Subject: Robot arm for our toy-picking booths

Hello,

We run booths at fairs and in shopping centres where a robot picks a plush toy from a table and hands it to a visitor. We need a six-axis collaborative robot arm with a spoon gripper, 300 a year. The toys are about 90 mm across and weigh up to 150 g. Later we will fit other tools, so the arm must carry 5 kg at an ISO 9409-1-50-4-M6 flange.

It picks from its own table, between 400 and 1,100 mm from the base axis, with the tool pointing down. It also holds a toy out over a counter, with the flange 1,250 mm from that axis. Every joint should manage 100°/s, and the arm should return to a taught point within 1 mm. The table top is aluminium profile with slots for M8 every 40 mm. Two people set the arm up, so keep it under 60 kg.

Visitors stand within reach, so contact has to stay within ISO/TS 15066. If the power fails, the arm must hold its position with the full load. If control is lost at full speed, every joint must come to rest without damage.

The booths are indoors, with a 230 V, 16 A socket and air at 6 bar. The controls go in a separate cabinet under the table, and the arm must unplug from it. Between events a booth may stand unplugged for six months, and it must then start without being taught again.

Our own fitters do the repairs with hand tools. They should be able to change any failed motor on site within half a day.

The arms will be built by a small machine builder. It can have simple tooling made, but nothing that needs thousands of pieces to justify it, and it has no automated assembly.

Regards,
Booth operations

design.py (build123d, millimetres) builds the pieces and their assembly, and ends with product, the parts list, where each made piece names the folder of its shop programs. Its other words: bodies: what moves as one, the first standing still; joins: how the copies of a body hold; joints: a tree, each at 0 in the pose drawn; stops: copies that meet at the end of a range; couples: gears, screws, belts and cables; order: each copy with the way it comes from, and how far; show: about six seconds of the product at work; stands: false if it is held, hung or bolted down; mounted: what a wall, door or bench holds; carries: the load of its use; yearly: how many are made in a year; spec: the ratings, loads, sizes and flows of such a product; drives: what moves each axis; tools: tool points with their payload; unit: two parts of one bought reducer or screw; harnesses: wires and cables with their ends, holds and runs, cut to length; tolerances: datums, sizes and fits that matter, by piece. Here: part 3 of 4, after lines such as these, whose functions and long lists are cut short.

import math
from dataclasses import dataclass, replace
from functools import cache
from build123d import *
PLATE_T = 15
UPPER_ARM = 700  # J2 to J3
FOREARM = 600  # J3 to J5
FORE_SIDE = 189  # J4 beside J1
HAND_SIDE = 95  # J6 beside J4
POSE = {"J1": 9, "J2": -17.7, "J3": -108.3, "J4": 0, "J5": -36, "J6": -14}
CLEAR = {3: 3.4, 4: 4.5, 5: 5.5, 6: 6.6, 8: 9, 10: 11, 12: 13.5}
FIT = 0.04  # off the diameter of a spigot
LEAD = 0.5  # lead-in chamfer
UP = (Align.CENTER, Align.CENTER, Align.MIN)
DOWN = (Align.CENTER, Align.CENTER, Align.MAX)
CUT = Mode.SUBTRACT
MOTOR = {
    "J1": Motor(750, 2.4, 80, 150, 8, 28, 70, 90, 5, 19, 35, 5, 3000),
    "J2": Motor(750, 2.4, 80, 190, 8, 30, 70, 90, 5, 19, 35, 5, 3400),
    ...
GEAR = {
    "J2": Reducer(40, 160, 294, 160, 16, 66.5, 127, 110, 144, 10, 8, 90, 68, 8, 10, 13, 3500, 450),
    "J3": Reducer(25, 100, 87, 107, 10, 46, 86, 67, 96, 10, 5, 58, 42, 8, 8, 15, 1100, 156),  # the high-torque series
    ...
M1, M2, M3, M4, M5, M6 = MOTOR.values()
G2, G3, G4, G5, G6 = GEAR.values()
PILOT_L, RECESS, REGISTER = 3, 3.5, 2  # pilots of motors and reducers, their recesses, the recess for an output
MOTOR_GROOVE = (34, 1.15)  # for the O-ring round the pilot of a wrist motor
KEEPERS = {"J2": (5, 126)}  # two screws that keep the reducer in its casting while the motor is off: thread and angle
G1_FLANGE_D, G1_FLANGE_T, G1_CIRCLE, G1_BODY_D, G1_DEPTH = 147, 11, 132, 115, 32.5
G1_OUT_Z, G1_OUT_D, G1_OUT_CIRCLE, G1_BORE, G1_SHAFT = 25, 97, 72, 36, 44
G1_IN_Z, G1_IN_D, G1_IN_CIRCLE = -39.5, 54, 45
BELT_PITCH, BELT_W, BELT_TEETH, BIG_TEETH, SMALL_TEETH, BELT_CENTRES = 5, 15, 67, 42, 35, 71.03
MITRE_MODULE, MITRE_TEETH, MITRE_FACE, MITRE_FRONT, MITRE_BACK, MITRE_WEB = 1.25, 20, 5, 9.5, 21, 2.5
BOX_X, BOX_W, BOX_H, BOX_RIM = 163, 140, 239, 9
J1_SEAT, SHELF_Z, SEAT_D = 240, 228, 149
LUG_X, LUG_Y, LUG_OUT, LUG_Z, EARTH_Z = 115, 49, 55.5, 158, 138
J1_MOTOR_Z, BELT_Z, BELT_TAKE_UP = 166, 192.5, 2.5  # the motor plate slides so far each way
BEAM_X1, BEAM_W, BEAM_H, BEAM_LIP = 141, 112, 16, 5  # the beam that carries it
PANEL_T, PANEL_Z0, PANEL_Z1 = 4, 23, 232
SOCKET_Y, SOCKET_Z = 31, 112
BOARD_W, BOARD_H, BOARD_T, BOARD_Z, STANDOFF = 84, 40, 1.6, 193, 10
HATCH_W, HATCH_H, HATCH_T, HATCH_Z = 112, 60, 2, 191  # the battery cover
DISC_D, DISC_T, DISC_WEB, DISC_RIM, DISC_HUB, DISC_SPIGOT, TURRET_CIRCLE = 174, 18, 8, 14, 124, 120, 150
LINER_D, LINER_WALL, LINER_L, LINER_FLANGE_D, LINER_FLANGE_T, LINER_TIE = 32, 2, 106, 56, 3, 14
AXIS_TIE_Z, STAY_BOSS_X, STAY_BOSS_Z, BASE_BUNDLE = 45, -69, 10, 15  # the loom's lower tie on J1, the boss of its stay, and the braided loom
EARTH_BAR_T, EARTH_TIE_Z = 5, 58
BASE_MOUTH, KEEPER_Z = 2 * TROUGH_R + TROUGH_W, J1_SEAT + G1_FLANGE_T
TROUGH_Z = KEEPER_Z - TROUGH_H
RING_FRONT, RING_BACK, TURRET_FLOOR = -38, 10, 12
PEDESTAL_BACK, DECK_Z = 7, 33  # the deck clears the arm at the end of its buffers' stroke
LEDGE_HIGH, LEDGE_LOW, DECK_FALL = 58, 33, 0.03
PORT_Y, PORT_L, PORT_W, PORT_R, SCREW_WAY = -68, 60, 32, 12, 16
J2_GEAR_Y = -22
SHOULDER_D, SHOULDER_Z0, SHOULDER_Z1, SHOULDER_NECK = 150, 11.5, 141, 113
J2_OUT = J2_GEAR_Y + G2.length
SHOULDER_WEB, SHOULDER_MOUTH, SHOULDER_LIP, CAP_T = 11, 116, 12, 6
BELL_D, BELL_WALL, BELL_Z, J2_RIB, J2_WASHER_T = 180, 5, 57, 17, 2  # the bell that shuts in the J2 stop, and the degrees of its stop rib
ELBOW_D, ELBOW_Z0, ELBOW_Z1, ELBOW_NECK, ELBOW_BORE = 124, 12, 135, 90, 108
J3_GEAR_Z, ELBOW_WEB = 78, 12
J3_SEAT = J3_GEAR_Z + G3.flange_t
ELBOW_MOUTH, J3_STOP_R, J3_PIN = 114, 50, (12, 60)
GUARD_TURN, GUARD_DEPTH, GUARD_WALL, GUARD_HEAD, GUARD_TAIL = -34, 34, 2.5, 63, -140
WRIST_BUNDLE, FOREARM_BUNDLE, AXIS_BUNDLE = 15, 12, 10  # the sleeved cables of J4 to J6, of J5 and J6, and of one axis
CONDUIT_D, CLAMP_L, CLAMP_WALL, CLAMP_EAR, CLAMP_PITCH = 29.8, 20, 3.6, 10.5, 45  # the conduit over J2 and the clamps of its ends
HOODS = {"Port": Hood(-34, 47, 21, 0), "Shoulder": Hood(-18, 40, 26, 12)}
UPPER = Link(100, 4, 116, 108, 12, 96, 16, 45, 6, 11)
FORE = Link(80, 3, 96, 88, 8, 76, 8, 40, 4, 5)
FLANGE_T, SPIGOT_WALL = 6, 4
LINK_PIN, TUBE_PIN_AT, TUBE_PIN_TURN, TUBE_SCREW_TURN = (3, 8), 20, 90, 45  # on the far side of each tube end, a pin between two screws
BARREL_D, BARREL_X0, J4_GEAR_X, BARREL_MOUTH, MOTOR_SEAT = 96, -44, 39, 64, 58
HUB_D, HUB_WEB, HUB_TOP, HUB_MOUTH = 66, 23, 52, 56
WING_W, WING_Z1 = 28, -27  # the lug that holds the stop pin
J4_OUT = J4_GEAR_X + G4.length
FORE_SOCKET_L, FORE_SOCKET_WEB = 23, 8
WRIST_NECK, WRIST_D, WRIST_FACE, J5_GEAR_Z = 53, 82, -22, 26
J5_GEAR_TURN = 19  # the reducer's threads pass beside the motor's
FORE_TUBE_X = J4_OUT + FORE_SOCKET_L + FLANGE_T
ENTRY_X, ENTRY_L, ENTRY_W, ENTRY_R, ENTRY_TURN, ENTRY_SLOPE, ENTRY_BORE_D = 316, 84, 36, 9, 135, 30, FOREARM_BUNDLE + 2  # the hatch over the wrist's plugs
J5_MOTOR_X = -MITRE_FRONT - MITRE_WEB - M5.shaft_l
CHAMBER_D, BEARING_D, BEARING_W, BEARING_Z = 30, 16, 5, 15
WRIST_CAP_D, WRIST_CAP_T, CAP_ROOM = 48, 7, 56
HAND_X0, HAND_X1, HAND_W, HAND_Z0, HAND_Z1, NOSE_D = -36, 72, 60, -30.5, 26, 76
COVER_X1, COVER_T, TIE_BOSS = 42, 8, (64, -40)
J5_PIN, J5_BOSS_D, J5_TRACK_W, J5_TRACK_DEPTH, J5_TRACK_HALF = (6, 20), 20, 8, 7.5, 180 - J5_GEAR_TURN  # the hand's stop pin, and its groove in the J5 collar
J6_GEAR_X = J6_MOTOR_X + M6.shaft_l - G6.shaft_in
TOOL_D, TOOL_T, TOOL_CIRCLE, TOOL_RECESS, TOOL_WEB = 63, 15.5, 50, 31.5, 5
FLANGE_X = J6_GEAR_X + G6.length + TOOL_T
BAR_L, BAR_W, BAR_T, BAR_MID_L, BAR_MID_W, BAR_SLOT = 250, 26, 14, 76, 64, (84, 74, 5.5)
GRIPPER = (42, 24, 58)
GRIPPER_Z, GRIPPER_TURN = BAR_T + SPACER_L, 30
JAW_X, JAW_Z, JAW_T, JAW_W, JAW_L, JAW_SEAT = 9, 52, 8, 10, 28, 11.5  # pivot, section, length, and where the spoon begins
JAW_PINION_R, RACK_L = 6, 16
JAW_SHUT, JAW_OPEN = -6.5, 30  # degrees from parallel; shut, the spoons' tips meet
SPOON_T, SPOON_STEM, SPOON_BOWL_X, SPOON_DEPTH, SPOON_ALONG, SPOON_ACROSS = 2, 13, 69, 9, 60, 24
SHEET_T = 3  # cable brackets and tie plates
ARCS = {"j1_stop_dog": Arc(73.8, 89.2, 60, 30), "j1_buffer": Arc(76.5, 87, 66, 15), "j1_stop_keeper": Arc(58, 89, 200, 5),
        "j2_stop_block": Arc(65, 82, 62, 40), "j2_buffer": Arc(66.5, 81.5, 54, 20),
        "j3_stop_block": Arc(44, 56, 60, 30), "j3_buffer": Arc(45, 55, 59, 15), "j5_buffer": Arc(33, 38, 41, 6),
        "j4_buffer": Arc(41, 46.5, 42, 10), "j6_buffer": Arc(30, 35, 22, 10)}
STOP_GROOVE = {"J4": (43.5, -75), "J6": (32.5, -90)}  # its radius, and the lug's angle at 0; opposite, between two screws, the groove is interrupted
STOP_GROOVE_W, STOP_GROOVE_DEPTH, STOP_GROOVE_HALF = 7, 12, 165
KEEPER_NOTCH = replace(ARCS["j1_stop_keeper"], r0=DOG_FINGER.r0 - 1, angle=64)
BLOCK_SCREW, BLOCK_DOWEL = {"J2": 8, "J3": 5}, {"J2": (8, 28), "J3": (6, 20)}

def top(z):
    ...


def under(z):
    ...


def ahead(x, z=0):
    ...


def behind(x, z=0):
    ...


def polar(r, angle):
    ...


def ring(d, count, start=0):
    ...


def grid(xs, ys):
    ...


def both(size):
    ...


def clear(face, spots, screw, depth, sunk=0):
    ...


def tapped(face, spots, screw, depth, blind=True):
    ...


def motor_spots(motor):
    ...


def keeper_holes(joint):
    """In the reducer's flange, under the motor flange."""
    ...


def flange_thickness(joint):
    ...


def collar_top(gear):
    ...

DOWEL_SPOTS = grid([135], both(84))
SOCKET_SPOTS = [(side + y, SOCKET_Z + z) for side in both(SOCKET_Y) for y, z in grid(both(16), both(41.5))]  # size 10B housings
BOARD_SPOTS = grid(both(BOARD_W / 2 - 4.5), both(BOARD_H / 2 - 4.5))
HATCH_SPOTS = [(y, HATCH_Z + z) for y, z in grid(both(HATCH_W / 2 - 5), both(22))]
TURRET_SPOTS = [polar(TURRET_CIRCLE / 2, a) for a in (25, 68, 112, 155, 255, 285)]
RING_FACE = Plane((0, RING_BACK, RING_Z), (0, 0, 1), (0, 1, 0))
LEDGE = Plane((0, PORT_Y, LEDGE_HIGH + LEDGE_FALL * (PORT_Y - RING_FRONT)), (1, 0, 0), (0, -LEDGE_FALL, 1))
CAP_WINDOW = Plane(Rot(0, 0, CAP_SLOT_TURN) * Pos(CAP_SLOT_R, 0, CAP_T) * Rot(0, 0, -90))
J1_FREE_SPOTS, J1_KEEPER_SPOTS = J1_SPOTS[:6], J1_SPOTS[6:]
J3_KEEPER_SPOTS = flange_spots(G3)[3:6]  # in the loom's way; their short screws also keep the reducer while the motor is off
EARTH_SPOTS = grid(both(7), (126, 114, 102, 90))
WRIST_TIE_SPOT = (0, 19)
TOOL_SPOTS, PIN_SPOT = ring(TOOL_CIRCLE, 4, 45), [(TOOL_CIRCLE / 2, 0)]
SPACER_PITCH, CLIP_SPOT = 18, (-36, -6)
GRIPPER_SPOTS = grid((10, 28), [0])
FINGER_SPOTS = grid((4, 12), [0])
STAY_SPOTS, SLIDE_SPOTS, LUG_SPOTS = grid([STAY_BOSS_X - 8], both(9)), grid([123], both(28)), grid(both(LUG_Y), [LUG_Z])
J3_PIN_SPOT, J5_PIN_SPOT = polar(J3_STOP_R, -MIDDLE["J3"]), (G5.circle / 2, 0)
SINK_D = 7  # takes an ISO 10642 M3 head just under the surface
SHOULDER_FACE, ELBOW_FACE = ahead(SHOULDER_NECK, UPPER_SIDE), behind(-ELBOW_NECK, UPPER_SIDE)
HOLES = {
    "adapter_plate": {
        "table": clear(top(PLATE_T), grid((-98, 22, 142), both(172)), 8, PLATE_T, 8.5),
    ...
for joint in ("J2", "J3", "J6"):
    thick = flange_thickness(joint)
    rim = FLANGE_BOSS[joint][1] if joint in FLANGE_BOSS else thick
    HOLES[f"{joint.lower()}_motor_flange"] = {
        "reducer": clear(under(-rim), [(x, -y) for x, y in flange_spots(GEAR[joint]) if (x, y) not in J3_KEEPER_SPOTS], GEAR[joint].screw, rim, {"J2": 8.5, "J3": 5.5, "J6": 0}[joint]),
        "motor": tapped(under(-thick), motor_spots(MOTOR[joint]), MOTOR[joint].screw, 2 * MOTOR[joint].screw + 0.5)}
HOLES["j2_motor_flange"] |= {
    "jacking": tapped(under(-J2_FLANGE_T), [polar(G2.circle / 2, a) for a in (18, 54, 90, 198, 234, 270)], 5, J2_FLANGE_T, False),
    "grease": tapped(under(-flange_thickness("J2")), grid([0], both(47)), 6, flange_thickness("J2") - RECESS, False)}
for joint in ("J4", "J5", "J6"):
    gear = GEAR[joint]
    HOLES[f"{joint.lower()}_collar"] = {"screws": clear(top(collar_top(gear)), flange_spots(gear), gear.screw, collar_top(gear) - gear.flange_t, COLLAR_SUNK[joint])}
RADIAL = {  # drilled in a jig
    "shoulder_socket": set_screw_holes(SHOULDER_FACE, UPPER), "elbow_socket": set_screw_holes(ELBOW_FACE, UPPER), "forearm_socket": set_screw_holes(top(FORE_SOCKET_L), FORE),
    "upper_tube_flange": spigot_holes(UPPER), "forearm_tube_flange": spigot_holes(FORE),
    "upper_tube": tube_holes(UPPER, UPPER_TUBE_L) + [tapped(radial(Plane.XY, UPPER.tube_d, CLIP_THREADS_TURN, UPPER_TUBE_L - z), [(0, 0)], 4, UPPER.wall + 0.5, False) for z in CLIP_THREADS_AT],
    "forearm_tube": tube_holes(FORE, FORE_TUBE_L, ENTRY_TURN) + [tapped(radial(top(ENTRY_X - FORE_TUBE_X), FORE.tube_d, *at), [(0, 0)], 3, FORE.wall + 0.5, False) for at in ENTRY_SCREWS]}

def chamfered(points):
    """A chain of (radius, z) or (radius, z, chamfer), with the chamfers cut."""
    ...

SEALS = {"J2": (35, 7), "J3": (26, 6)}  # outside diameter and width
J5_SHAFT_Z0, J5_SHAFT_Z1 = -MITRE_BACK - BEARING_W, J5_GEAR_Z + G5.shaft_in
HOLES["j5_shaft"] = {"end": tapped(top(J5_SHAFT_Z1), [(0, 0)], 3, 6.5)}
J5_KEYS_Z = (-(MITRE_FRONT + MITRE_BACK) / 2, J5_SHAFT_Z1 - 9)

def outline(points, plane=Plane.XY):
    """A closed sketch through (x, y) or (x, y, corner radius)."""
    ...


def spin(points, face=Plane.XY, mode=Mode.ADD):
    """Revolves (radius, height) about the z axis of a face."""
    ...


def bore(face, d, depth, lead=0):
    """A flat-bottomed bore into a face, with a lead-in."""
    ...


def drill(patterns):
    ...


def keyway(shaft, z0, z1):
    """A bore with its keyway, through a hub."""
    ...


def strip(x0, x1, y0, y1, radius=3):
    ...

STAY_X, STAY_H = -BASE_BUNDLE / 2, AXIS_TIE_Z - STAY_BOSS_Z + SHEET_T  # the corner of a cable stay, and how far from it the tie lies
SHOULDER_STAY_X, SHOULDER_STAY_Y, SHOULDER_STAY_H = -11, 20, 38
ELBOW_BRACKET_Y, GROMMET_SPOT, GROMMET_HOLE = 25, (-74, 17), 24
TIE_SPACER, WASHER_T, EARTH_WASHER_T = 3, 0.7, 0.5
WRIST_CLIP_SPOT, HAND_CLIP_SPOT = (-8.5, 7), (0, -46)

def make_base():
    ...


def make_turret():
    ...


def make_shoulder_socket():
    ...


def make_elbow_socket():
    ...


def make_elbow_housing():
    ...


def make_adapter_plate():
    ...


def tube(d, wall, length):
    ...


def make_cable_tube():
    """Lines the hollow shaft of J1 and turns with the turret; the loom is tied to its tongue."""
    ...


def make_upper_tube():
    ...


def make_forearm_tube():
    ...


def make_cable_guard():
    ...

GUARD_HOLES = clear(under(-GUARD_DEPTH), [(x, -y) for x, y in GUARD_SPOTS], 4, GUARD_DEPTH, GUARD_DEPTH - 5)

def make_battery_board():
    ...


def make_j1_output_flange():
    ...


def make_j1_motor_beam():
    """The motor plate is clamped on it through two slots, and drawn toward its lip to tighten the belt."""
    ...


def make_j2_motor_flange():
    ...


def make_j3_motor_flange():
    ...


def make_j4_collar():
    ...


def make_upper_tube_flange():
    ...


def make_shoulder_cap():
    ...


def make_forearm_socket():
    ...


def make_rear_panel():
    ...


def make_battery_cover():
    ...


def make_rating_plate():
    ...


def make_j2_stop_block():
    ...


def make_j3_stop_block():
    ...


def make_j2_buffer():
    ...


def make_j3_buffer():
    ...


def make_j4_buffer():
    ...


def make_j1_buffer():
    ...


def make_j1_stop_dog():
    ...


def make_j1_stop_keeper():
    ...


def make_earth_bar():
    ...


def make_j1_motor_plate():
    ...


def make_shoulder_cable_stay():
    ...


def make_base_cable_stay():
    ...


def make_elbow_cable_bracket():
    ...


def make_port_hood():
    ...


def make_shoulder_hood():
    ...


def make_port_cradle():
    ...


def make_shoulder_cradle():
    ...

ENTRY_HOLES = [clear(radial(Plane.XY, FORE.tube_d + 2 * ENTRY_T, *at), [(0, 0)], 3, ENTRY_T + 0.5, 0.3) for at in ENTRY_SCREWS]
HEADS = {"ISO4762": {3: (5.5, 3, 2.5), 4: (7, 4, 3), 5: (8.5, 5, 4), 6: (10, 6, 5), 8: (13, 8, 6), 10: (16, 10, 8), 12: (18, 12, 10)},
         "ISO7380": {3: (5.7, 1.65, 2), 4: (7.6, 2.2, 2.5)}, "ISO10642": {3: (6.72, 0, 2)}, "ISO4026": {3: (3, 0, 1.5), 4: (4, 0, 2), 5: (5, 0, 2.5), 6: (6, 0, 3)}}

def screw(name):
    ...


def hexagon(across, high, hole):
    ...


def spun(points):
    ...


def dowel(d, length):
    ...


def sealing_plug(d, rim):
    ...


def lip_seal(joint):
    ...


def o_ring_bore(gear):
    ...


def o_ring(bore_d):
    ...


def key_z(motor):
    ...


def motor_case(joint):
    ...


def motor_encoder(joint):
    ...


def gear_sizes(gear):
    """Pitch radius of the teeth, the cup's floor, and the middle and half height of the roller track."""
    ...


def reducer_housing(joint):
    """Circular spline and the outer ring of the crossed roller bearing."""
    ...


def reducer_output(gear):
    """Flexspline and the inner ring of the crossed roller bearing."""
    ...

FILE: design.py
def wave_generator(joint):
    gear, m = GEAR[joint], MOTOR[joint]
    cam, hub, ball = gear_sizes(gear)[0] - 0.9, m.shaft / 2 + 4, gear.size / 8
    with BuildPart() as plug:
        spin(chamfered([(0, -2), (hub, -2), (hub, 0.5), (cam - 1 - ball, 0.5), (cam - 1 - ball, 2), (cam - 1, 2), (cam - 1, 0.5), (cam, 0.5), (cam, gear.flange_t, LEAD),
                        (hub + 3, gear.flange_t), (hub + 3, gear.flange_t - 2), (hub, gear.flange_t - 2), (hub, gear.shaft_in + 3), (0, gear.shaft_in + 3)]))
        keyway(m.shaft, -2, gear.shaft_in)
        Hole(CLEAR[m.end_screw] / 2)
    return plug.part


def j1_reducer_housing():
    body, hub = (G1_BODY_D - FIT) / 2, G1_OUT_D / 2 + 0.05
    with BuildPart() as housing:
        spin(chamfered([(G1_SHAFT / 2 + 0.05, -G1_DEPTH), (body, -G1_DEPTH, 0.8), (body, 0), (G1_FLANGE_D / 2, 0), (G1_FLANGE_D / 2, G1_FLANGE_T), (body, G1_FLANGE_T),
                        (body, G1_OUT_Z - 4, 0.8), (hub, G1_OUT_Z - 4), (hub, 16), (hub + 4, 12), (hub, 8), (hub, 2), (G1_SHAFT / 2 + 0.05, 2)]))
        drill([clear(top(G1_FLANGE_T), HOLES["base"]["reducer"].spots, 5, G1_FLANGE_T)])
    return housing.part


def j1_reducer_output():
    hub, inside = (G1_OUT_D - FIT) / 2, G1_SHAFT / 2 + 0.45
    with BuildPart() as output:
        spin(chamfered([(inside, 2.5), (hub, 2.5), (hub, 8), (hub + 4, 12), (hub, 16), (hub, G1_OUT_Z, LEAD), (inside, G1_OUT_Z)]))
        drill([J1_OUTPUT_THREADS])
    return output.part


def j1_reducer_input():
    end = (G1_IN_D - FIT) / 2
    with BuildPart() as shaft:
        spin(chamfered([(G1_BORE / 2, G1_IN_Z), (end, G1_IN_Z, LEAD), (end, -G1_DEPTH - 0.5), (G1_SHAFT / 2, -G1_DEPTH - 0.5), (G1_SHAFT / 2, G1_OUT_Z - 1), (G1_BORE / 2, G1_OUT_Z - 1)]))
        drill([J1_INPUT_THREADS])
    return shaft.part


J1_OUTPUT_THREADS = tapped(top(G1_OUT_Z), HOLES["j1_output_flange"]["output"].spots, 5, 10, False)
J1_INPUT_THREADS = tapped(under(G1_IN_Z), ring(G1_IN_CIRCLE, 6), 4, 6, False)
PULLEY_W, PULLEY_HUB, BELT_LAND = 20, 8, 0.572
BELT_TOOTH = [(-1.8, 0), (-1.436, 0.969), (-1.069, 1.608), (-0.58, 1.942), (0.58, 1.942), (1.069, 1.608), (1.436, 0.969), (1.8, 0)]  # HTD 5M
BIG_R, SMALL_R = (n * BELT_PITCH / (2 * math.pi) for n in (BIG_TEETH, SMALL_TEETH))
BELT_LEAN = math.asin((BIG_R - SMALL_R) / BELT_CENTRES)
BELT_RUN = BELT_CENTRES * math.cos(BELT_LEAN)


def pulley(teeth, first_groove, flanged=False):
    """Centred on the belt."""
    r = teeth * BELT_PITCH / (2 * math.pi) - BELT_LAND
    with BuildSketch() as rim:
        Circle(r)
        with PolarLocations(r, teeth, math.degrees(first_groove)):
            add(outline([(0.3, -1.9), (0.3, 1.9), (-2.16, 1.5, 1.4), (-2.16, -1.5, 1.4)]), mode=CUT)
    extrude(rim.sketch, PULLEY_W / 2, both=True)
    if flanged:  # the belt slides off the other pulley
        with Locations(*[(0, 0, z) for z in both(PULLEY_W / 2 - 0.75)]):
            Cylinder(r + 2.5, 1.5)


def j1_input_pulley():
    seat = J1_SEAT + G1_IN_Z - BELT_Z
    with BuildPart() as wheel:
        pulley(BIG_TEETH, math.pi / 2 - BELT_LEAN + BELT_PITCH / 2 / BIG_R)
        bore(top(PULLEY_W / 2), G1_IN_D, PULLEY_W / 2 - seat)
        Hole(G1_BORE / 2)
        drill([clear(under(-PULLEY_W / 2), J1_INPUT_THREADS.spots, 4, PULLEY_W, 2.5)])
    return wheel.part


def j1_motor_pulley():
    with BuildPart() as wheel:
        pulley(SMALL_TEETH, math.pi / 2 - BELT_LEAN + (BELT_RUN - BELT_PITCH / 2) / SMALL_R, flanged=True)
        with Locations((0, 0, -PULLEY_W / 2)):
            Cylinder(17, PULLEY_HUB, align=DOWN)
        keyway(M1.shaft, -PULLEY_W, PULLEY_W)
        bore(behind(-17, -(PULLEY_W + PULLEY_HUB) / 2), 5, 9)
    return wheel.part


def belt_point(s, out):
    """The point s along the belt, clockwise from the top of the large pulley, and so far outside the pitch line."""
    a, wrap = BELT_LEAN, SMALL_R * (math.pi - 2 * BELT_LEAN)
    if s < BELT_RUN:
        return (BIG_R + out) * math.sin(a) + s * math.cos(a), (BIG_R + out) * math.cos(a) - s * math.sin(a)
    s -= BELT_RUN
    if s < wrap:
        return BELT_CENTRES + (SMALL_R + out) * math.sin(a + s / SMALL_R), (SMALL_R + out) * math.cos(a + s / SMALL_R)
    s -= wrap
    if s < BELT_RUN:
        return BELT_CENTRES + (SMALL_R + out) * math.sin(a) - s * math.cos(a), -(SMALL_R + out) * math.cos(a) - s * math.sin(a)
    turn = a - (s - BELT_RUN) / BIG_R
    return (BIG_R + out) * math.sin(turn), -(BIG_R + out) * math.cos(turn)


def j1_belt():
    wrap, back = SMALL_R * (math.pi - 2 * BELT_LEAN), 1.17
    a, b, c, d = (belt_point(s, back) for s in (0, BELT_RUN, BELT_RUN + wrap, 2 * BELT_RUN + wrap))
    with BuildPart() as belt:
        with BuildSketch():
            with BuildLine():
                Line(a, b)
                ThreePointArc(b, (BELT_CENTRES + SMALL_R + back, 0), c)
                Line(c, d)
                ThreePointArc(d, (-BIG_R - back, 0), a)
            make_face()
        extrude(amount=BELT_W / 2, both=True)
        teeth = [belt_point((k + 0.5) * BELT_PITCH + along, -BELT_LAND - deep) for k in range(BELT_TEETH) for along, deep in BELT_TOOTH]
        extrude(Face(Wire.make_polygon(teeth)), BELT_W, both=True, mode=CUT)
    return belt.part


def mitre_gear(web=0):
    """Its apex is the origin, its hub points to +z. With a web across its bore it is drawn against the shaft's end, which sets the mesh."""
    m, r = MITRE_MODULE, MITRE_MODULE * MITRE_TEETH / 2
    toe, slope = 1 - MITRE_FACE / (r * math.sqrt(2)), math.sqrt(0.5)
    flank = [(-1.5, 0.93), (-0.8, 0.91), (-0.4, 0.85), (0, 0.74), (0.5, 0.56), (1, 0.32)]  # height and half thickness, in modules
    heel = [(r + h * m * slope, side * w * m, r - h * m * slope) for side in both(1) for h, w in flank[::-side]]
    root = (r - 1.25 * m * slope, r + 1.25 * m * slope)
    with BuildPart() as tooth:
        loft([Face(Wire.make_polygon([Vector(p) * share for p in heel])) for share in (toe + 0.005, 0.995)], ruled=True)
    with BuildPart() as gear:
        spin([(0, MITRE_FRONT), (root[0] * toe - 0.3, MITRE_FRONT), (root[0] * toe, root[1] * toe), root, (root[0] - 1.5, root[1] + 1.5), (8, root[1] + 1.5),
              (8, MITRE_BACK - 1), (5.9, MITRE_BACK - 1), (5.9, MITRE_BACK), (0, MITRE_BACK)])
        with PolarLocations(0, MITRE_TEETH):
            add(tooth.part)
        keyway(8, MITRE_FRONT + web, MITRE_BACK)
        if web:
            bore(under(MITRE_FRONT), CLEAR[3], web)
        else:
            bore(behind(-8, MITRE_SCREW_Z), 3, 5)
    return gear.part


MITRE_SCREW_Z = 17.5
SOCKET_H, HOOD_H, GLAND_H = 27, 73, 28
INSERT, LEVER_PINS, HOOD_THREAD = (34, 62, 8), (14, 32), 25


def lever_pins(heights, mode):
    with Locations(*[(0, 0, z) for z in heights]):
        Cylinder(2.5, 78, rotation=(90, 0, 0), mode=mode)


def connector_housing():
    """Bulkhead housing of size 10B with its insert; its long side is y."""
    with BuildPart() as housing:
        extrude(outline(strip(*both(21.5), *both(46.5), 4)), 4, dir=(0, 0, 1))
        extrude(outline(strip(*both(21), *both(36.5), 4)), SOCKET_H, dir=(0, 0, 1))
        Box(*INSERT, align=DOWN)
        with Locations((0, 0, SOCKET_H)):
            Box(*INSERT, align=DOWN, mode=CUT)
        lever_pins(LEVER_PINS[:1], Mode.ADD)
        drill([clear(top(4), grid(both(16), both(41.5)), 4, 4)])
    return housing.part


def connector_hood():
    with BuildPart() as hood:
        loft([outline(strip(*both(w), *both(h), 5), top(SOCKET_H + z)) for z, w, h in ((0, 21.5, 36.5), (22, 21.5, 36.5), (HOOD_H, 20, 25))], ruled=True)
        fillet(hood.edges().group_by(Axis.Z)[-1], 3)
        with Locations((0, 0, SOCKET_H)):
            Box(*INSERT, align=DOWN)
        lever_pins(LEVER_PINS[1:], Mode.ADD)
        bore(top(SOCKET_H + HOOD_H), HOOD_THREAD, 10)
    return hood.part


def connector_lever():
    with BuildPart() as lever:
        arm = [(-6, 8, 4), (27.5, 12, 3), (27.5, 38, 5), (17, 38, 3), (11, 31, 3), (5, 38, 2), (-6, 38, 4)]
        extrude(outline(arm, Plane.XZ), 37.8, both=True)
        with Locations((0, 0, 25)):
            Box(50, 73, 40, mode=CUT)
        with Locations(*[(27.5, 0, z) for z in (18, 22, 26, 30)]):  # ribs of its grip
            Cylinder(1.2, 66, rotation=(90, 0, 0), mode=CUT)
        lever_pins(LEVER_PINS, CUT)
    return lever.part


def hood_gland():
    with BuildPart() as gland:
        spin([(0, -8), (HOOD_THREAD / 2, -8), (HOOD_THREAD / 2, 0), (14, 0), (14, GLAND_H, 4), (0, GLAND_H)])
        for z, high in ((0, 6), (12, 11)):
            with BuildSketch(top(z)):
                RegularPolygon(15.5, 6, major_radius=False)
            extrude(amount=high)
    return gland.part


def elbow_grommet():
    inside, groove, lip = WRIST_BUNDLE / 2, GROMMET_HOLE / 2, GROMMET_HOLE / 2 + 1.5
    return spun([(inside, -2, LEAD), (lip, -2, 1), (lip, 0), (groove, 0), (groove, SHEET_T), (lip, SHEET_T), (lip, SHEET_T + 2, 1), (inside, SHEET_T + 2, LEAD)])


HOSE_R = 5.2
MOUNT_W, MOUNT_R = 28, UPPER.tube_d / 2 - UPPER.wall - SPIGOT_WALL


def tie_mount():
    """Stuck into the bore of a tube flange, toward +x."""
    with BuildPart() as mount:
        add(tube(2 * MOUNT_R, 2, MOUNT_W), rotation=(0, 0, 180))
        Box(2 * MOUNT_R, MOUNT_W, MOUNT_W, align=(Align.MIN, Align.CENTER, Align.MIN), mode=Mode.INTERSECT)
        with Locations((MOUNT_R - 3.5, 0, MOUNT_W / 2)):
            Box(5, 8, 11)
            Box(2, 8, 5.5, mode=CUT)
    return mount.part


CLIP_D, CLIP_T, CLIP_W, CLIP_REACH = 9.6, 1.2, 10, 6


def clip_eye(d):
    return -d / 2 - CLIP_T - CLIP_REACH, 0, d / 2 + CLIP_T


def p_clip(d):
    """Its screw is the z axis, the bundle runs along y."""
    x, _, r = clip_eye(d)
    with BuildPart() as clip:
        with BuildSketch(Plane.XZ):
            with Locations((x, 0)):
                Rectangle(5 - x, 2 * CLIP_T, align=Align.MIN)
            with Locations((x, r)):
                Circle(r)
                Circle(d / 2, mode=CUT)
        extrude(amount=CLIP_W / 2, both=True)
        Hole(CLEAR[4] / 2)
    return clip.part


def hose_tie(link):
    """A cable tie round a tube and the hoses, which lie toward +x."""
    r, reach = link.tube_d / 2, link.tube_d / 2 + HOSE_R
    lean = math.degrees(math.acos((r - HOSE_R) / reach))
    with BuildPart() as tie:
        for grow, mode in ((1.2, Mode.ADD), (0, CUT)):
            (x0, y0), (x1, y1) = polar(r + grow, lean), polar(HOSE_R + grow, lean)
            with BuildSketch():
                with BuildLine():
                    ThreePointArc((x0, y0), (-r - grow, 0), (x0, -y0))
                    Line((x0, -y0), (reach + x1, -y1))
                    ThreePointArc((reach + x1, -y1), (reach + HOSE_R + grow, 0), (reach + x1, y1))
                    Line((reach + x1, y1), (x0, y0))
                make_face()
            extrude(amount=2.4, both=True, mode=mode)
        with Locations((reach + HOSE_R + 3, 0, 0)):
            Box(5, 6, 7.5)
    return tie.part


GRIPPER_THREADS = tapped(Plane.ZX.offset(GRIPPER[1] / 2), GRIPPER_SPOTS, 4, 10, False)
JAW_THREADS = tapped(ahead(JAW_T / 2), [(y, x + JAW_SEAT) for x, y in FINGER_SPOTS], 3, JAW_T, False)
GRIPPER_PORTS = tapped(behind(-GRIPPER[0] / 2), grid([0], (10, 30)), 5, 5, False)

def gripper_body():
    wide, thick, long = GRIPPER
    with BuildPart() as case:
        Box(wide, thick, long, align=UP)
        chamfer(case.edges().filter_by(Axis.Z), 1.5)
        with Locations(*grid(both(9), both(thick / 2))):  # sensor grooves
            Box(4, 5, long - 12, align=UP, mode=CUT)
        for turn in (0, 180):  # the slot of the jaws, whose ends stop them open, and their pivot pins
            with Locations(Rot(0, 0, turn) * Pos(JAW_X, 0, JAW_Z)):
                with Locations(Rot(0, JAW_OPEN, 0) * Pos(JAW_T / 2, 0, 0)):
                    Box(2 * JAW_X, JAW_W + 0.1, JAW_L, align=(Align.MAX, Align.CENTER, Align.MIN), mode=CUT)
                Box(JAW_X + 1, JAW_W + 0.1, 2 * JAW_X + 1, align=(Align.MAX, Align.CENTER, Align.CENTER), mode=CUT)
                Cylinder(JAW_T / 2 + 0.3, JAW_W + 0.1, rotation=(90, 0, 0), mode=CUT)
        add(gripper_rack(0.1, 2), mode=CUT)
        with Locations(*[(x, 0, JAW_Z) for x in both(JAW_X)]):
            Cylinder(2, thick + 1, rotation=(90, 0, 0))
        drill([GRIPPER_THREADS, GRIPPER_PORTS])
    return case.part


def gripper_jaw():
    """Its pivot is the y axis."""
    with BuildPart() as jaw:
        Box(JAW_T, JAW_W, JAW_L, align=UP)
        Cylinder(JAW_T / 2, JAW_W, rotation=(90, 0, 0))
        with BuildSketch(Plane.XZ):  # its pinion
            Circle(JAW_PINION_R)
            Polygon((0, 0), polar(2 * JAW_X, 140), polar(2 * JAW_X, 240), align=None, mode=Mode.INTERSECT)
        extrude(amount=JAW_W / 2, both=True)
        Cylinder(2.02, JAW_W, rotation=(90, 0, 0), mode=CUT)
        drill([JAW_THREADS])
    return jaw.part


def gripper_rack(gap=0, below=0):
    """The end of the piston rod, between the jaws' pinions."""
    with BuildPart() as rack:
        with Locations((0, 0, JAW_Z + 1.5)):
            Box(2 * (JAW_X - JAW_PINION_R) - 0.1 + gap, JAW_W + gap, RACK_L + below, align=DOWN)
    return rack.part


def push_in_elbow():
    """Its stud points to -z, its hose leaves along +x."""
    with BuildPart() as fitting:
        spin([(0, -3.5), (2.5, -3.5), (2.5, 0), (4.5, 0), (4.5, 13, 2), (0, 13)])
        spin([(0, 0), (4, 0), (4, 12), (2, 12), (2, 6), (0, 6)], ahead(0, 8))
        bore(under(-3.5), 2.5, 13)
        bore(ahead(6, 8), 2, 6)
    return fitting.part


# ---------------------------------------------------------------- frames
BASE = Pos(0, 0, PLATE_T)
PANEL = BASE * ahead(BOX_X).location
BOARD = BASE * behind(BOX_X + PANEL_T - STANDOFF, BOARD_Z).location
SOCKETS = [PANEL * Pos(y, SOCKET_Z, PANEL_T) * Rot(0, 0, 180 * (y < 0)) for y in both(SOCKET_Y)]
BELT = BASE * Pos(0, 0, BELT_Z)
DISC = BASE * Pos(0, 0, J1_SEAT + G1_OUT_Z) * Rot(0, 0, POSE["J1"])
TURRET = DISC * Pos(0, 0, DISC_T)
PORT = TURRET * LEDGE.location
RING = TURRET * RING_FACE.location * Pos(0, 0, -RING_BACK)
ARM = RING * Rot(0, 0, POSE["J2"])
ARM_TOP = ARM * Pos(UPPER_ARM, 0, 0)
ARM_TUBE = ARM * SHOULDER_FACE.location * Pos(0, 0, FLANGE_T)
GUARD = ARM_TOP * Rot(0, 0, GUARD_TURN) * Pos(0, 0, ELBOW_Z0)
ELBOW = ARM_TOP * Rot(0, 0, POSE["J3"]) * Pos(0, 0, FORE_SIDE)
ROLL = ELBOW * Rot(POSE["J4"], 0, 0)
FORE_SOCKET = ROLL * ahead(J4_OUT).location
FORE_TUBE = ROLL * ahead(FORE_TUBE_X).location * Rot(0, 0, ENTRY_TURN)
ENTRY = FORE_TUBE * Pos(0, 0, ENTRY_X - FORE_TUBE_X)
WRIST = ROLL * Pos(FOREARM, 0, 0)
WRIST_CAP = WRIST * under(WRIST_FACE).location
CROSS_SHAFT = WRIST * Rot(0, 0, 180 / MITRE_TEETH)
HAND = WRIST * Rot(0, 0, POSE["J5"]) * Pos(0, 0, HAND_SIDE)
TOOL = HAND * ahead(FLANGE_X).location * Rot(0, 0, POSE["J6"])
GRIP = TOOL * Pos(0, 0, GRIPPER_Z) * Rot(0, 0, GRIPPER_TURN)
JAWS = [GRIP * Rot(0, 0, turn) * Pos(JAW_X, 0, JAW_Z) for turn in (0, 180)]
FINGERS = [jaw * Plane((JAW_T / 2, 0, JAW_SEAT), (0, 0, 1), (1, 0, 0)).location for jaw in JAWS]
FITTINGS = [GRIP * at * Rot(0, 0, turn) for at, turn in zip(GRIPPER_PORTS.seats, (-160, -150))]
CLIP = TOOL * Pos(*CLIP_SPOT, BAR_T)
STAY = BASE * Pos(STAY_X, 0, STAY_BOSS_Z - SHEET_T) * Rot(0, 0, 180)
EARTH_BAR = BASE * ahead(LUG_X).location
LINER = DISC * Pos(0, 0, DISC_WEB)
CAP = ARM * Pos(0, 0, SHOULDER_Z1)
HOOD_AT = {"Port": PORT, "Shoulder": CAP * CAP_WINDOW.location}
SHOULDER_STAY = ARM * Pos(SHOULDER_STAY_X, 0, J2_OUT + SHOULDER_WEB)
J5_TRACK_Z = J5_GEAR_Z + collar_top(G5) - J5_TRACK_DEPTH
TROUGH = BASE * Pos(0, 0, TROUGH_Z) * Rot(0, 0, 180)
BLOCK_AT = {"J2": RING * Pos(0, 0, RING_BACK) * Rot(0, 0, 180), "J3": ARM_TOP * Pos(0, 0, J3_SEAT + ELBOW_WEB) * Rot(0, 0, 180)}
ELBOW_BRACKET = ELBOW * behind(BARREL_X0).location * Rot(0, 0, 90) * Pos(ELBOW_BRACKET_Y, 0, 0)
GROMMET = ELBOW_BRACKET * ahead(0).location * Pos(GROMMET_SPOT[1], -GROMMET_SPOT[0])
WRIST_TIE = WRIST * Pos(*WRIST_TIE_SPOT, WRIST_FACE - WRIST_CAP_T - TIE_SPACER) * Rot(180, 0, 0)
HAND_TIE = HAND * Pos(TIE_BOSS[0], 0, TIE_BOSS[1]) * Rot(180, 0, -26)
CABLE_CLIPS = {"roll": ELBOW_BRACKET * HOLES["elbow_cable_bracket"]["clip"].seats[0], "wrist": WRIST_TIE * Pos(*WRIST_CLIP_SPOT, SHEET_T) * Rot(0, 0, -104),
               "hand": HAND_TIE * Pos(*HAND_CLIP_SPOT) * Rot(180, 0, 202)}
GEAR_AT = {"J1": BASE * Pos(0, 0, J1_SEAT), "J2": RING * Pos(0, 0, J2_GEAR_Y), "J3": ARM_TOP * Pos(0, 0, J3_GEAR_Z), "J4": ELBOW * ahead(J4_GEAR_X).location,
           "J5": WRIST * Pos(0, 0, J5_GEAR_Z) * Rot(0, 0, J5_GEAR_TURN), "J6": HAND * ahead(J6_GEAR_X).location}
MOTOR_AT = {joint: GEAR_AT[joint] * Pos(0, 0, -flange_thickness(joint)) for joint in GEAR} | {
    "J1": BASE * Pos(BELT_CENTRES, 0, J1_MOTOR_Z), "J5": WRIST * ahead(J5_MOTOR_X).location}
MITRES = [WRIST * behind(0).location * Rot(0, 0, 180), CROSS_SHAFT * under(0).location]
UPPER_ENDS = [ARM * SHOULDER_FACE.location, ARM_TOP * ELBOW_FACE.location]
TIE_MOUNTS = [UPPER_ENDS[0] * Pos(0, 0, 20) * Rot(0, 0, -90), UPPER_ENDS[1] * Rot(0, 0, -90)]
FORE_ENDS = [FORE_SOCKET * Pos(0, 0, FORE_SOCKET_L), WRIST * behind(-WRIST_NECK).location]
CHAIN = {"J1": ("base", "turret"), "J2": ("turret", "upper arm"), "J3": ("upper arm", "elbow"), "J4": ("elbow", "forearm"), "J5": ("forearm", "hand"), "J6": ("hand", "tool")}


def on(frame, face, spots):
    return [frame * face.location * Pos(x, y) for x, y in spots]


def seats(frame, piece, holes, lift=0):
    return [frame * at * Pos(0, 0, lift) for at in HOLES[piece][holes].seats]


def set_screws(frame, piece, link, length):
    return [frame * holes.seats[0] * Pos(0, 0, length - (link.flange_d - link.pilot_d + FIT) / 2) for holes in RADIAL[piece]]


def buffers(frame, joint, between):
    """Two layers on each side of a block or dog."""
    buffer = ARCS[f"{joint.lower()}_buffer"]
    return [frame * Pos(0, 0, z) * Rot(0, 0, turn) for z in (0, buffer.t) for turn in both((ARCS[between].angle + buffer.angle) / 2)]


def conduit_clamp(end):
    at = HOOD_AT[end]
    return {f"{end} cradle": [at], f"{end} hood": [at], f"{end} hood screw": on(at, top(CLAMP_EAR), HOODS[end].spots)}


def cable_clip(name, where):
    return {name: [CABLE_CLIPS[where]], "Cable clip screw": [CABLE_CLIPS[where] * Pos(0, 0, 2 * CLIP_T)]}


def link_fastenings(frame, piece, ends):
    """What clocks a tube's flanges to their sockets and to the tube, and bonds the tube to earth."""
    sunk = (SINK_D - HEADS["ISO10642"][3][0]) / 2
    return {"Flange dowel": [at for end in ends for at in seats(end, f"{piece}_flange", "dowel", -FLANGE_T - LINK_PIN[1] / 2)],
            "Tube pin": [frame * holes.seats[0] * Pos(0, 0, -LINK_PIN[1]) for holes in RADIAL[piece] if holes.reamed],
            "Tube screw": [frame * holes.seats[0] * Pos(0, 0, -sunk) for holes in RADIAL[piece] if holes.sink_d]}


# Every copy, by the body that carries it
BODIES = {
    "base": {
        "Adapter plate": [Pos()], "Base": [BASE], "Foot screw": seats(BASE, "base", "foot"), "Foot dowel": on(Pos(), top(2), DOWEL_SPOTS),
        "Rating plate": [BASE * Plane.XZ.offset(BOX_W / 2).location * Pos(BOX_X - 39, 116)],
        "Rear panel": [PANEL], "Panel screw": seats(BASE, "base", "panel", PANEL_T),
        "Connector housing": SOCKETS, "Connector hood": SOCKETS, "Connector lever": SOCKETS, "Hood gland": [at * Pos(0, 0, SOCKET_H + HOOD_H) for at in SOCKETS],
        "Connector screw": on(PANEL, top(PANEL_T + 4), SOCKET_SPOTS),
        "Battery board": [BOARD], "Board standoff": on(BOARD, top(-STANDOFF), BOARD_SPOTS), "Board screw": on(BOARD, top(BOARD_T), BOARD_SPOTS),
        "Standoff screw": on(BOARD, under(-STANDOFF - HATCH_T), BOARD_SPOTS),
        "Battery cover": [PANEL * Pos(0, 0, PANEL_T)], "Battery cover screw": on(PANEL, top(PANEL_T + HATCH_T), HATCH_SPOTS),
        "J1 reducer screw": on(BASE, top(KEEPER_Z), J1_FREE_SPOTS), "J1 keeper screw": on(BASE, top(KEEPER_Z + KEEPER_NOTCH.t), J1_KEEPER_SPOTS),
        "J1 motor beam": [BASE], "Beam screw": seats(BASE, "j1_motor_beam", "lugs"), "J1 motor plate": [BASE * Pos(0, 0, J1_MOTOR_Z)], "J1 belt": [BELT],
        "Motor plate washer": on(BASE, under(J1_MOTOR_Z - BEAM_H), SLIDE_SPOTS), "Motor plate screw": on(BASE, under(J1_MOTOR_Z - BEAM_H - 1.6), SLIDE_SPOTS),
        "Belt tension screw": seats(BASE, "j1_motor_beam", "tension"),
        "J1 stop dog": [TROUGH], "J1 buffer": buffers(TROUGH, "J1", "j1_stop_dog"), "J1 stop keeper": [TROUGH * Pos(0, 0, KEEPER_Z - TROUGH_Z)],
        "Earth bar": [EARTH_BAR], "Toothed washer": seats(BASE, "base", "earth", EARTH_BAR_T), "Earth bar screw": seats(BASE, "base", "earth", EARTH_BAR_T + WASHER_T),
        "Earth washer": on(EARTH_BAR, top(EARTH_BAR_T), EARTH_SPOTS), "Earth screw": on(EARTH_BAR, top(EARTH_BAR_T + EARTH_WASHER_T), EARTH_SPOTS),
        "Base cable stay": [STAY], "Stay screw": seats(BASE, "base", "stay", SHEET_T)},
    "turret": {
        "J1 output flange": [DISC], "J1 output screw": seats(DISC, "j1_output_flange", "output"),
        "Cable tube": [LINER], "Cable tube screw": seats(DISC, "j1_output_flange", "tube", LINER_FLANGE_T),
        "Turret": [TURRET], "Turret screw": seats(TURRET, "turret", "flange"),
        "Turret plug": [TURRET * Pos(x, y, DECK_Z - DECK_FALL * (y - RING_BACK - SCREW_WAY / 2 - 1.5)) for x, y in TURRET_SPOTS if y > 0],
        "Grease plug": seats(GEAR_AT["J2"], "j2_motor_flange", "grease", -1),
        **conduit_clamp("Port")},
    "upper arm": {
        "Shoulder socket": [ARM], "J2 output washer": seats(ARM, "shoulder_socket", "output"), "J2 output screw": seats(ARM, "shoulder_socket", "output", J2_WASHER_T),
        "Shoulder cable stay": [SHOULDER_STAY], "Stay screw": seats(ARM, "shoulder_socket", "stay", SHEET_T),
        "Toothed washer": seats(ARM, "shoulder_socket", "earth"), "Earth stud": seats(ARM, "shoulder_socket", "earth", WASHER_T),
        "Shoulder cap": [CAP], "Shoulder cap screw": seats(ARM, "shoulder_socket", "cap", CAP_T),
        **conduit_clamp("Shoulder"),
        "Upper tube": [ARM_TUBE], "Upper tube flange": UPPER_ENDS, **link_fastenings(ARM_TUBE, "upper_tube", UPPER_ENDS),
        "Shoulder flange screw": seats(UPPER_ENDS[0], "upper_tube_flange", "screws"), "Elbow flange screw": seats(UPPER_ENDS[1], "upper_tube_flange", "screws"),
        "Neck set screw": set_screws(ARM, "shoulder_socket", UPPER, 8) + set_screws(ARM_TOP, "elbow_socket", UPPER, 8),
        "Elbow socket": [ARM_TOP], "Tie mount": TIE_MOUNTS, "J3 keeper screw": on(GEAR_AT["J3"], under(0), [(x, -y) for x, y in J3_KEEPER_SPOTS]),
        "Cable guard": [GUARD], "Guard screw": [GUARD * at for at in GUARD_HOLES.seats],
        "Upper hose tie": [ARM_TUBE * Pos(0, 0, z) for z in (68, 395)]},
    "elbow": {
        "Elbow housing": [ELBOW], "J3 output screw": seats(ELBOW, "elbow_housing", "output"), "Elbow plug": [ELBOW * Pos(0, 0, HUB_TOP)],
        "J3 stop pin": [ELBOW * Pos(*J3_PIN_SPOT, WING_Z1 - J3_PIN[1])],
        "Elbow cable bracket": [ELBOW_BRACKET], "Elbow grommet": [GROMMET], "Elbow bracket screw": seats(ELBOW, "elbow_housing", "bracket", SHEET_T),
        **cable_clip("Elbow cable clip", "roll")},
    "forearm": {
        "Forearm socket": [FORE_SOCKET], "J4 output screw": seats(FORE_SOCKET, "forearm_socket", "output"),
        "Forearm set screw": set_screws(FORE_SOCKET, "forearm_socket", FORE, 8),
        "Forearm tube": [FORE_TUBE], "Forearm tube flange": FORE_ENDS, **link_fastenings(FORE_TUBE, "forearm_tube", FORE_ENDS),
        "Cable entry": [ENTRY], "Cable entry screw": [ENTRY * holes.seats[0] for holes in ENTRY_HOLES],
        "Forearm flange screw": seats(FORE_ENDS[0], "forearm_tube_flange", "screws"), "Wrist flange screw": seats(FORE_ENDS[1], "forearm_tube_flange", "screws"),
        "Forearm hose tie": [ROLL * ahead(x).location * Rot(0, 0, 190) for x in (165, 375)],
        "Wrist housing": [WRIST], "Wrist cap": [WRIST_CAP], "Wrist cap screw": seats(WRIST_CAP, "wrist_cap", "screws"),
        "J5 buffer": [WRIST * Pos(0, 0, J5_TRACK_Z) * Rot(0, 0, turn) for turn in both(J5_TRACK_HALF + 4 - ARCS["j5_buffer"].angle / 2)],
        "Bearing outer ring": [WRIST * Pos(0, 0, z) for z in (BEARING_Z, J5_SHAFT_Z0)],
        "Wrist tie plate": [WRIST_TIE], "Tie plate spacer": [WRIST_TIE * Pos(0, 0, -TIE_SPACER)], "Wrist tie screw": [WRIST_TIE * Pos(0, 0, SHEET_T)],
        **cable_clip("Wrist cable clip", "wrist")},
    "hand": {
        "Hand": [HAND], "J5 output screw": seats(HAND, "hand", "output"), "Hand cover": [HAND * Pos(0, 0, HAND_Z1)], "Hand cover screw": seats(HAND, "hand", "cover", COVER_T),
        "J5 stop pin": [HAND * Pos(*J5_PIN_SPOT, J5_TRACK_Z + 0.5 - HAND_SIDE)], "Hand tie plate": [HAND_TIE], "Hand tie screw": [HAND_TIE * Pos(0, 0, SHEET_T)],
        **cable_clip("Wrist cable clip", "hand")},
    "tool": {
        "Tool flange": [TOOL * Pos(0, 0, -TOOL_T)], "J6 output screw": seats(TOOL * Pos(0, 0, -TOOL_T), "tool_flange", "output"), "Tool dowel": on(TOOL, top(-6), PIN_SPOT),
        "Tool bar": [TOOL], "Tool screw": seats(TOOL, "tool_bar", "flange"), "Gripper spacer": [GRIP], "Spacer screw": seats(TOOL, "tool_bar", "spacer"),
        "Gripper body": [GRIP], "Gripper screw": seats(GRIP, "gripper_spacer", "gripper"), "Air fitting": FITTINGS, "Hose clip": [CLIP], "Hose clip screw": [CLIP * Pos(0, 0, 2 * CLIP_T)]},
    "piston": {"Gripper rack": [GRIP]},
    "J1 input": {
        "J1 reducer input": [GEAR_AT["J1"]], "J1 input pulley": [BELT], "Pulley screw": on(BELT, under(2.5 - PULLEY_W / 2), J1_INPUT_THREADS.spots)},
    "J1 rotor": {
        "J1 motor pulley": [BELT * Pos(BELT_CENTRES, 0, 0)],
        "Pulley set screw": [BELT * behind(BELT_CENTRES - M1.shaft / 2 - 6, -(PULLEY_W + PULLEY_HUB) / 2).location]},
    "J5 rotor": {"Motor mitre gear": MITRES[:1], "Mitre end screw with thread lock": [MITRES[0] * under(MITRE_FRONT).location]},
    "J5 input": {
        "J5 shaft": [CROSS_SHAFT], "Mitre gear": MITRES[1:], "Mitre set screw": [MITRES[1] * behind(-8, MITRE_SCREW_Z).location],
        "J5 shaft key": [CROSS_SHAFT * Pos(0, 0, z) for z in J5_KEYS_Z], "Bearing inner ring": [WRIST * Pos(0, 0, z) for z in (BEARING_Z, J5_SHAFT_Z0)]},
}
for body, jaw, finger in zip(("jaw", "second jaw"), JAWS, FINGERS):
    BODIES[body] = {"Gripper jaw": [jaw], "Spoon finger": [finger], "Finger screw": on(finger, top(SPOON_T), FINGER_SPOTS)}
for joint, (fixed, moving) in CHAIN.items():
    motor, gear_at, motor_at, folder = MOTOR[joint], GEAR_AT[joint], MOTOR_AT[joint], joint.lower()
    BODIES[fixed] |= {f"{joint} reducer housing": [gear_at], f"{joint} motor": [motor_at], f"{joint} encoder": [motor_at],
                      f"{joint} motor screw": on(motor_at, under(-motor.flange), motor_spots(motor))}
    BODIES[moving][f"{joint} reducer output"] = [gear_at * Rot(0, 0, POSE[joint] - J5_GEAR_TURN * (joint == "J5"))]
    BODIES.setdefault(f"{joint} rotor", {}).update({f"{joint} motor rotor": [motor_at], f"{joint} key": [motor_at * Pos(0, 0, key_z(motor))]})
    if joint in GEAR:
        cam = CROSS_SHAFT * Pos(0, 0, J5_GEAR_Z) if joint == "J5" else gear_at
        BODIES["J5 input" if joint == "J5" else f"{joint} rotor"] |= {f"{joint} wave generator": [cam], f"{joint} end screw with thread lock": [cam * Pos(0, 0, GEAR[joint].shaft_in + 3)]}
        BODIES[fixed][f"{joint} O-ring"] = [gear_at * Pos(0, 0, 0.6)]
    if joint in SEALS:
        BODIES[fixed] |= {f"{joint} shaft seal": [gear_at * Pos(0, 0, -RECESS - SEALS[joint][1])], f"{joint} reducer screw": seats(gear_at, f"{folder}_motor_flange", "reducer")}
    elif joint in GEAR:
        BODIES[fixed][f"{joint} motor O-ring"] = [motor_at * Pos(0, 0, MOTOR_GROOVE[1] / 2)]
    if joint in KEEPERS:
        BODIES[fixed][f"{joint} keeper screw"] = [gear_at * at for at in keeper_holes(joint).seats]
    if joint in BLOCK_AT:
        block, name = BLOCK_AT[joint], f"{folder}_stop_block"
        BODIES[fixed] |= {f"{joint} stop block": [block], f"{joint} stop screw": seats(block, name, "screws"), f"{joint} buffer": buffers(block, joint, name),
                          f"{joint} stop dowel": seats(block, name, "dowels", -BLOCK_DOWEL[joint][1] / 2)}
    if f"{folder}_motor_flange" in HOLES:
        BODIES[fixed][f"{joint} motor flange"] = [gear_at]
    if f"{folder}_collar" in HOLES:
        BODIES[fixed] |= {f"{joint} collar": [gear_at], f"{joint} reducer screw": seats(gear_at, f"{folder}_collar", "screws")}
    if joint in STOP_GROOVE:  # a buffer at each end of the groove
        reach = STOP_GROOVE_HALF + 2 - ARCS[f"{folder}_buffer"].angle / 2
        BODIES[fixed][f"{joint} buffer"] = [gear_at * Pos(0, 0, collar_top(GEAR[joint]) - STOP_GROOVE_DEPTH) * Rot(0, 0, STOP_GROOVE[joint][1] + end) for end in both(reach)]

PLACES, CARRIES = {}, {body: [] for body in BODIES}
for body, pieces in BODIES.items():
    for name, places in pieces.items():
        for place in places:
            PLACES.setdefault(name, []).append(place)
            CARRIES[body].append(f"{name}-{len(PLACES[name])}")

# Cap screws are 12.9; in aluminium they take the torque of 8.8. All screws but those of the earth and the tube screws go in with medium thread lock, which also seals the grease plugs and the J4 motor's threads.
SCREWS = {
    "Foot screw": "ISO4762 M12x30", "Earth stud": "ISO4762 M6x10", "Earth bar screw": "ISO4762 M6x16", "Earth screw": "ISO4762 M4x6",
    "Panel screw": "ISO7380 M4x10", "Connector screw": "ISO4762 M4x8",
    "Board screw": "ISO4762 M3x6", "Standoff screw": "ISO7380 M3x6", "Stay screw": "ISO4762 M4x10",
    "Beam screw": "ISO4762 M6x25", "Motor plate screw": "ISO4762 M6x25", "Belt tension screw": "ISO4762 M4x16",
    "Pulley screw": "ISO4762 M4x20", "Pulley set screw": "ISO4026 M5x6", "Turret screw": "ISO4762 M8x25", "Grease plug": "ISO4026 M6x8",
    "Cable tube screw": "ISO7380 M4x10", "Shoulder cap screw": "ISO7380 M4x12", "Shoulder flange screw": "ISO4762 M4x14", "Elbow flange screw": "ISO4762 M4x14",
    "Neck set screw": "ISO4026 M6x8", "Guard screw": "ISO4762 M4x12", "Elbow bracket screw": "ISO4762 M4x10", "Forearm set screw": "ISO4026 M4x8",
    "Forearm flange screw": "ISO4762 M4x14", "Wrist flange screw": "ISO4762 M4x14", "Wrist cap screw": "ISO4762 M3x8", "Wrist tie screw": "ISO4762 M3x10", "Hand tie screw": "ISO4762 M3x8",
    "Mitre set screw": "ISO4026 M3x4", "Hand cover screw": "ISO7380 M3x14", "Tool screw": "ISO4762 M6x16", "Spacer screw": "ISO4762 M5x20", "Gripper screw": "ISO4762 M4x14",
    "Finger screw": "ISO7380 M3x8", "Tube screw": "ISO10642 M3x8", "Cable entry screw": "ISO7380 M3x6", "Mitre end screw with thread lock": "ISO4762 M3x8",
    "Port hood screw": "ISO4762 M4x16", "Shoulder hood screw": "ISO4762 M4x16", "Cable clip screw": "ISO7380 M4x6", "Battery cover screw": "ISO7380 M4x6", "Hose clip screw": "ISO7380 M4x8",
    "J2 stop screw": "ISO4762 M8x45", "J3 stop screw": "ISO4762 M5x35", "J1 keeper screw": "ISO4762 M5x25", "J2 keeper screw": "ISO4762 M5x20", "J3 keeper screw": "ISO4762 M5x20",
    "J1 reducer screw": "ISO4762 M5x20", "J2 reducer screw": "ISO4762 M8x35", "J3 reducer screw": "ISO4762 M5x30",
    "J4 reducer screw": "ISO4762 M3x25", "J5 reducer screw": "ISO4762 M4x30", "J6 reducer screw": "ISO4762 M4x30",
    "J1 output screw": "ISO4762 M5x16", "J2 output screw": "ISO4762 M10x25", "J3 output screw": "ISO4762 M8x35",
    "J4 output screw": "ISO4762 M4x14", "J5 output screw": "ISO4762 M5x12", "J6 output screw": "ISO4762 M4x10",
    "J1 motor screw": "ISO4762 M5x16", "J2 motor screw": "ISO4762 M5x16", "J3 motor screw": "ISO4762 M4x14",
    "J4 motor screw": "ISO4762 M3x10", "J5 motor screw": "ISO4762 M3x10", "J6 motor screw": "ISO4762 M3x10",
    "J2 end screw with thread lock": "ISO4762 M5x12", "J3 end screw with thread lock": "ISO4762 M5x12", "J4 end screw with thread lock": "ISO4762 M3x8", "J5 end screw with thread lock": "ISO4762 M3x8", "J6 end screw with thread lock": "ISO4762 M3x8",
}


def placed(name, piece):
    return [place * piece for place in PLACES[name]]


def screwed(name):
    return placed(name, screw(SCREWS[name]))


if __name__ == "__main__":
    assembly = Compound(children=[
        *placed("Adapter plate", make_adapter_plate()),  # Adapter plate
        *placed("Base", make_base()),  # Base
        *screwed("Foot screw"),  # Foot screw
        *placed("Foot dowel", dowel(8, 24)),  # Foot dowel
        *placed("Rating plate", make_rating_plate()),  # Rating plate
        *placed("Rear panel", make_rear_panel()),  # Rear panel
        *screwed("Panel screw"),  # Panel screw
        *placed("Connector housing", connector_housing()),  # Connector housing
        *placed("Connector hood", connector_hood()),  # Connector hood
        *placed("Connector lever", connector_lever()),  # Connector lever
        *placed("Hood gland", hood_gland()),  # Hood gland
        *screwed("Connector screw"),  # Connector screw
        *placed("Battery board", make_battery_board()),  # Battery board
        *placed("Board standoff", hexagon(5.5, STANDOFF, 3)),  # Board standoff
        *screwed("Board screw"),  # Board screw
        *screwed("Standoff screw"),  # Standoff screw
        *placed("Battery cover", make_battery_cover()),  # Battery cover
        *screwed("Battery cover screw"),  # Battery cover screw
        *screwed("J1 reducer screw"),  # J1 reducer screw
        *placed("J1 motor beam", make_j1_motor_beam()),  # J1 motor beam
        *screwed("Beam screw"),  # Beam screw
        *placed("J1 motor plate", make_j1_motor_plate()),  # J1 motor plate
        *placed("Motor plate washer", tube(12, 2.8, 1.6)),  # Motor plate washer
        *screwed("Motor plate screw"),  # Motor plate screw
        *screwed("Belt tension screw"),  # Belt tension screw
        *placed("J1 belt", j1_belt()),  # J1 belt
        *placed("Toothed washer", tube(11, 2.3, WASHER_T)),  # Toothed washer
        *screwed("Earth stud"),  # Earth stud
        *placed("Earth bar", make_earth_bar()),  # Earth bar
        *screwed("Earth bar screw"),  # Earth bar screw
        *placed("Earth washer", tube(8, 1.85, EARTH_WASHER_T)),  # Earth washer
        *screwed("Earth screw"),  # Earth screw
        *placed("Base cable stay", make_base_cable_stay()),  # Base cable stay
        *screwed("Stay screw"),  # Stay screw
        *placed("J1 reducer housing", j1_reducer_housing()),  # J1 reducer housing
        *placed("J1 motor", motor_case("J1")),  # J1 motor
        *placed("J1 encoder", motor_encoder("J1")),  # J1 encoder
        *screwed("J1 motor screw"),  # J1 motor screw
        *placed("J1 output flange", make_j1_output_flange()),  # J1 output flange
        *screwed("J1 output screw"),  # J1 output screw
        *placed("J1 stop dog", make_j1_stop_dog()),  # J1 stop dog
        *placed("J1 buffer", make_j1_buffer()),  # J1 buffer
        *placed("J1 stop keeper", make_j1_stop_keeper()),  # J1 stop keeper
        *screwed("J1 keeper screw"),  # J1 keeper screw
        *placed("Cable tube", make_cable_tube()),  # Cable tube
        *screwed("Cable tube screw"),  # Cable tube screw
        *placed("Turret", make_turret()),  # Turret
        *screwed("Turret screw"),  # Turret screw
        *screwed("J2 stop screw"),  # J2 stop screw
        *placed("J2 stop block", make_j2_stop_block()),  # J2 stop block
        *placed("J2 stop dowel", dowel(*BLOCK_DOWEL["J2"])),  # J2 stop dowel
        *placed("J2 buffer", make_j2_buffer()),  # J2 buffer
        *placed("Turret plug", sealing_plug(SCREW_WAY, 1.5)),  # Turret plug
        *placed("Port cradle", make_port_cradle()),  # Port cradle
        *placed("Port hood", make_port_hood()),  # Port hood
        *screwed("Port hood screw"),  # Port hood screw
        *screwed("Grease plug"),  # Grease plug
        *placed("J1 reducer output", j1_reducer_output()),  # J1 reducer output
        *placed("J2 reducer housing", reducer_housing("J2")),  # J2 reducer housing
        *screwed("J2 keeper screw"),  # J2 keeper screw
        *placed("J2 motor", motor_case("J2")),  # J2 motor
        *placed("J2 encoder", motor_encoder("J2")),  # J2 encoder
        *screwed("J2 motor screw"),  # J2 motor screw
        *placed("J2 O-ring", o_ring(o_ring_bore(G2))),  # J2 O-ring
        *placed("J2 shaft seal", lip_seal("J2")),  # J2 shaft seal
        *screwed("J2 reducer screw"),  # J2 reducer screw
        *placed("J2 motor flange", make_j2_motor_flange()),  # J2 motor flange
        *placed("Shoulder socket", make_shoulder_socket()),  # Shoulder socket
        *screwed("J2 output screw"),  # J2 output screw
        *placed("J2 output washer", tube(20, 4.75, J2_WASHER_T)),  # J2 output washer
        *placed("Shoulder cable stay", make_shoulder_cable_stay()),  # Shoulder cable stay

        *placed("Shoulder cap", make_shoulder_cap()),  # Shoulder cap
        *screwed("Shoulder cap screw"),  # Shoulder cap screw
        *placed("Shoulder cradle", make_shoulder_cradle()),  # Shoulder cradle
        *placed("Shoulder hood", make_shoulder_hood()),  # Shoulder hood
        *screwed("Shoulder hood screw"),  # Shoulder hood screw
        *placed("Upper tube", make_upper_tube()),  # Upper tube
        *placed("Upper tube flange", make_upper_tube_flange()),  # Upper tube flange
        *placed("Flange dowel", dowel(*LINK_PIN)),  # Flange dowel
        *placed("Tube pin", dowel(*LINK_PIN)),  # Tube pin
        *screwed("Tube screw"),  # Tube screw
        *screwed("Shoulder flange screw"),  # Shoulder flange screw
        *screwed("Elbow flange screw"),  # Elbow flange screw
        *screwed("Neck set screw"),  # Neck set screw
        *placed("Elbow socket", make_elbow_socket()),  # Elbow socket
        *screwed("J3 stop screw"),  # J3 stop screw
        *placed("J3 stop block", make_j3_stop_block()),  # J3 stop block
        *placed("J3 stop dowel", dowel(*BLOCK_DOWEL["J3"])),  # J3 stop dowel
        *placed("J3 buffer", make_j3_buffer()),  # J3 buffer
        *placed("Tie mount", tie_mount()),  # Tie mount
        *placed("Cable guard", make_cable_guard()),  # Cable guard
        *screwed("Guard screw"),  # Guard screw
        *placed("Upper hose tie", hose_tie(UPPER)),  # Upper hose tie
        *placed("J2 reducer output", reducer_output(G2)),  # J2 reducer output
        *placed("J3 reducer housing", reducer_housing("J3")),  # J3 reducer housing
        *screwed("J3 keeper screw"),  # J3 keeper screw
        *placed("J3 motor", motor_case("J3")),  # J3 motor
        *placed("J3 encoder", motor_encoder("J3")),  # J3 encoder
        *screwed("J3 motor screw"),  # J3 motor screw
        *placed("J3 O-ring", o_ring(o_ring_bore(G3))),  # J3 O-ring
        *placed("J3 shaft seal", lip_seal("J3")),  # J3 shaft seal
        *screwed("J3 reducer screw"),  # J3 reducer screw
        *placed("J3 motor flange", make_j3_motor_flange()),  # J3 motor flange
        *placed("Elbow housing", make_elbow_housing()),  # Elbow housing
        *placed("J3 stop pin", dowel(*J3_PIN)),  # J3 stop pin
        *screwed("J3 output screw"),  # J3 output screw
        *placed("Elbow plug", sealing_plug(HUB_MOUTH, 3)),  # Elbow plug
        *placed("Elbow cable bracket", make_elbow_cable_bracket()),  # Elbow cable bracket
        *placed("Elbow grommet", elbow_grommet()),  # Elbow grommet
        *screwed("Elbow bracket screw"),  # Elbow bracket screw
        *placed("Elbow cable clip", p_clip(FOREARM_BUNDLE)),  # Elbow cable clip
        *placed("Wrist cable clip", p_clip(AXIS_BUNDLE)),  # Wrist cable clip
        *screwed("Cable clip screw"),  # Cable clip screw
        *placed("J3 reducer output", reducer_output(G3)),  # J3 reducer output
        *placed("J4 reducer housing", reducer_housing("J4")),  # J4 reducer housing
        *placed("J4 motor", motor_case("J4")),  # J4 motor
        *placed("J4 encoder", motor_encoder("J4")),  # J4 encoder
        *screwed("J4 motor screw"),  # J4 motor screw
        *placed("J4 O-ring", o_ring(o_ring_bore(G4))),  # J4 O-ring
        *placed("J4 motor O-ring", o_ring(M4.pilot)),  # J4 motor O-ring
        *placed("J4 collar", make_j4_collar()),  # J4 collar
        *placed("J4 buffer", make_j4_buffer()),  # J4 buffer
        *screwed("J4 reducer screw"),  # J4 reducer screw
        *placed("Forearm socket", make_forearm_socket()),  # Forearm socket
        *screwed("J4 output screw"),  # J4 output screw
        *screwed("Forearm set screw"),  # Forearm set screw
        *placed("Forearm tube", make_forearm_tube()),  # Forearm tube
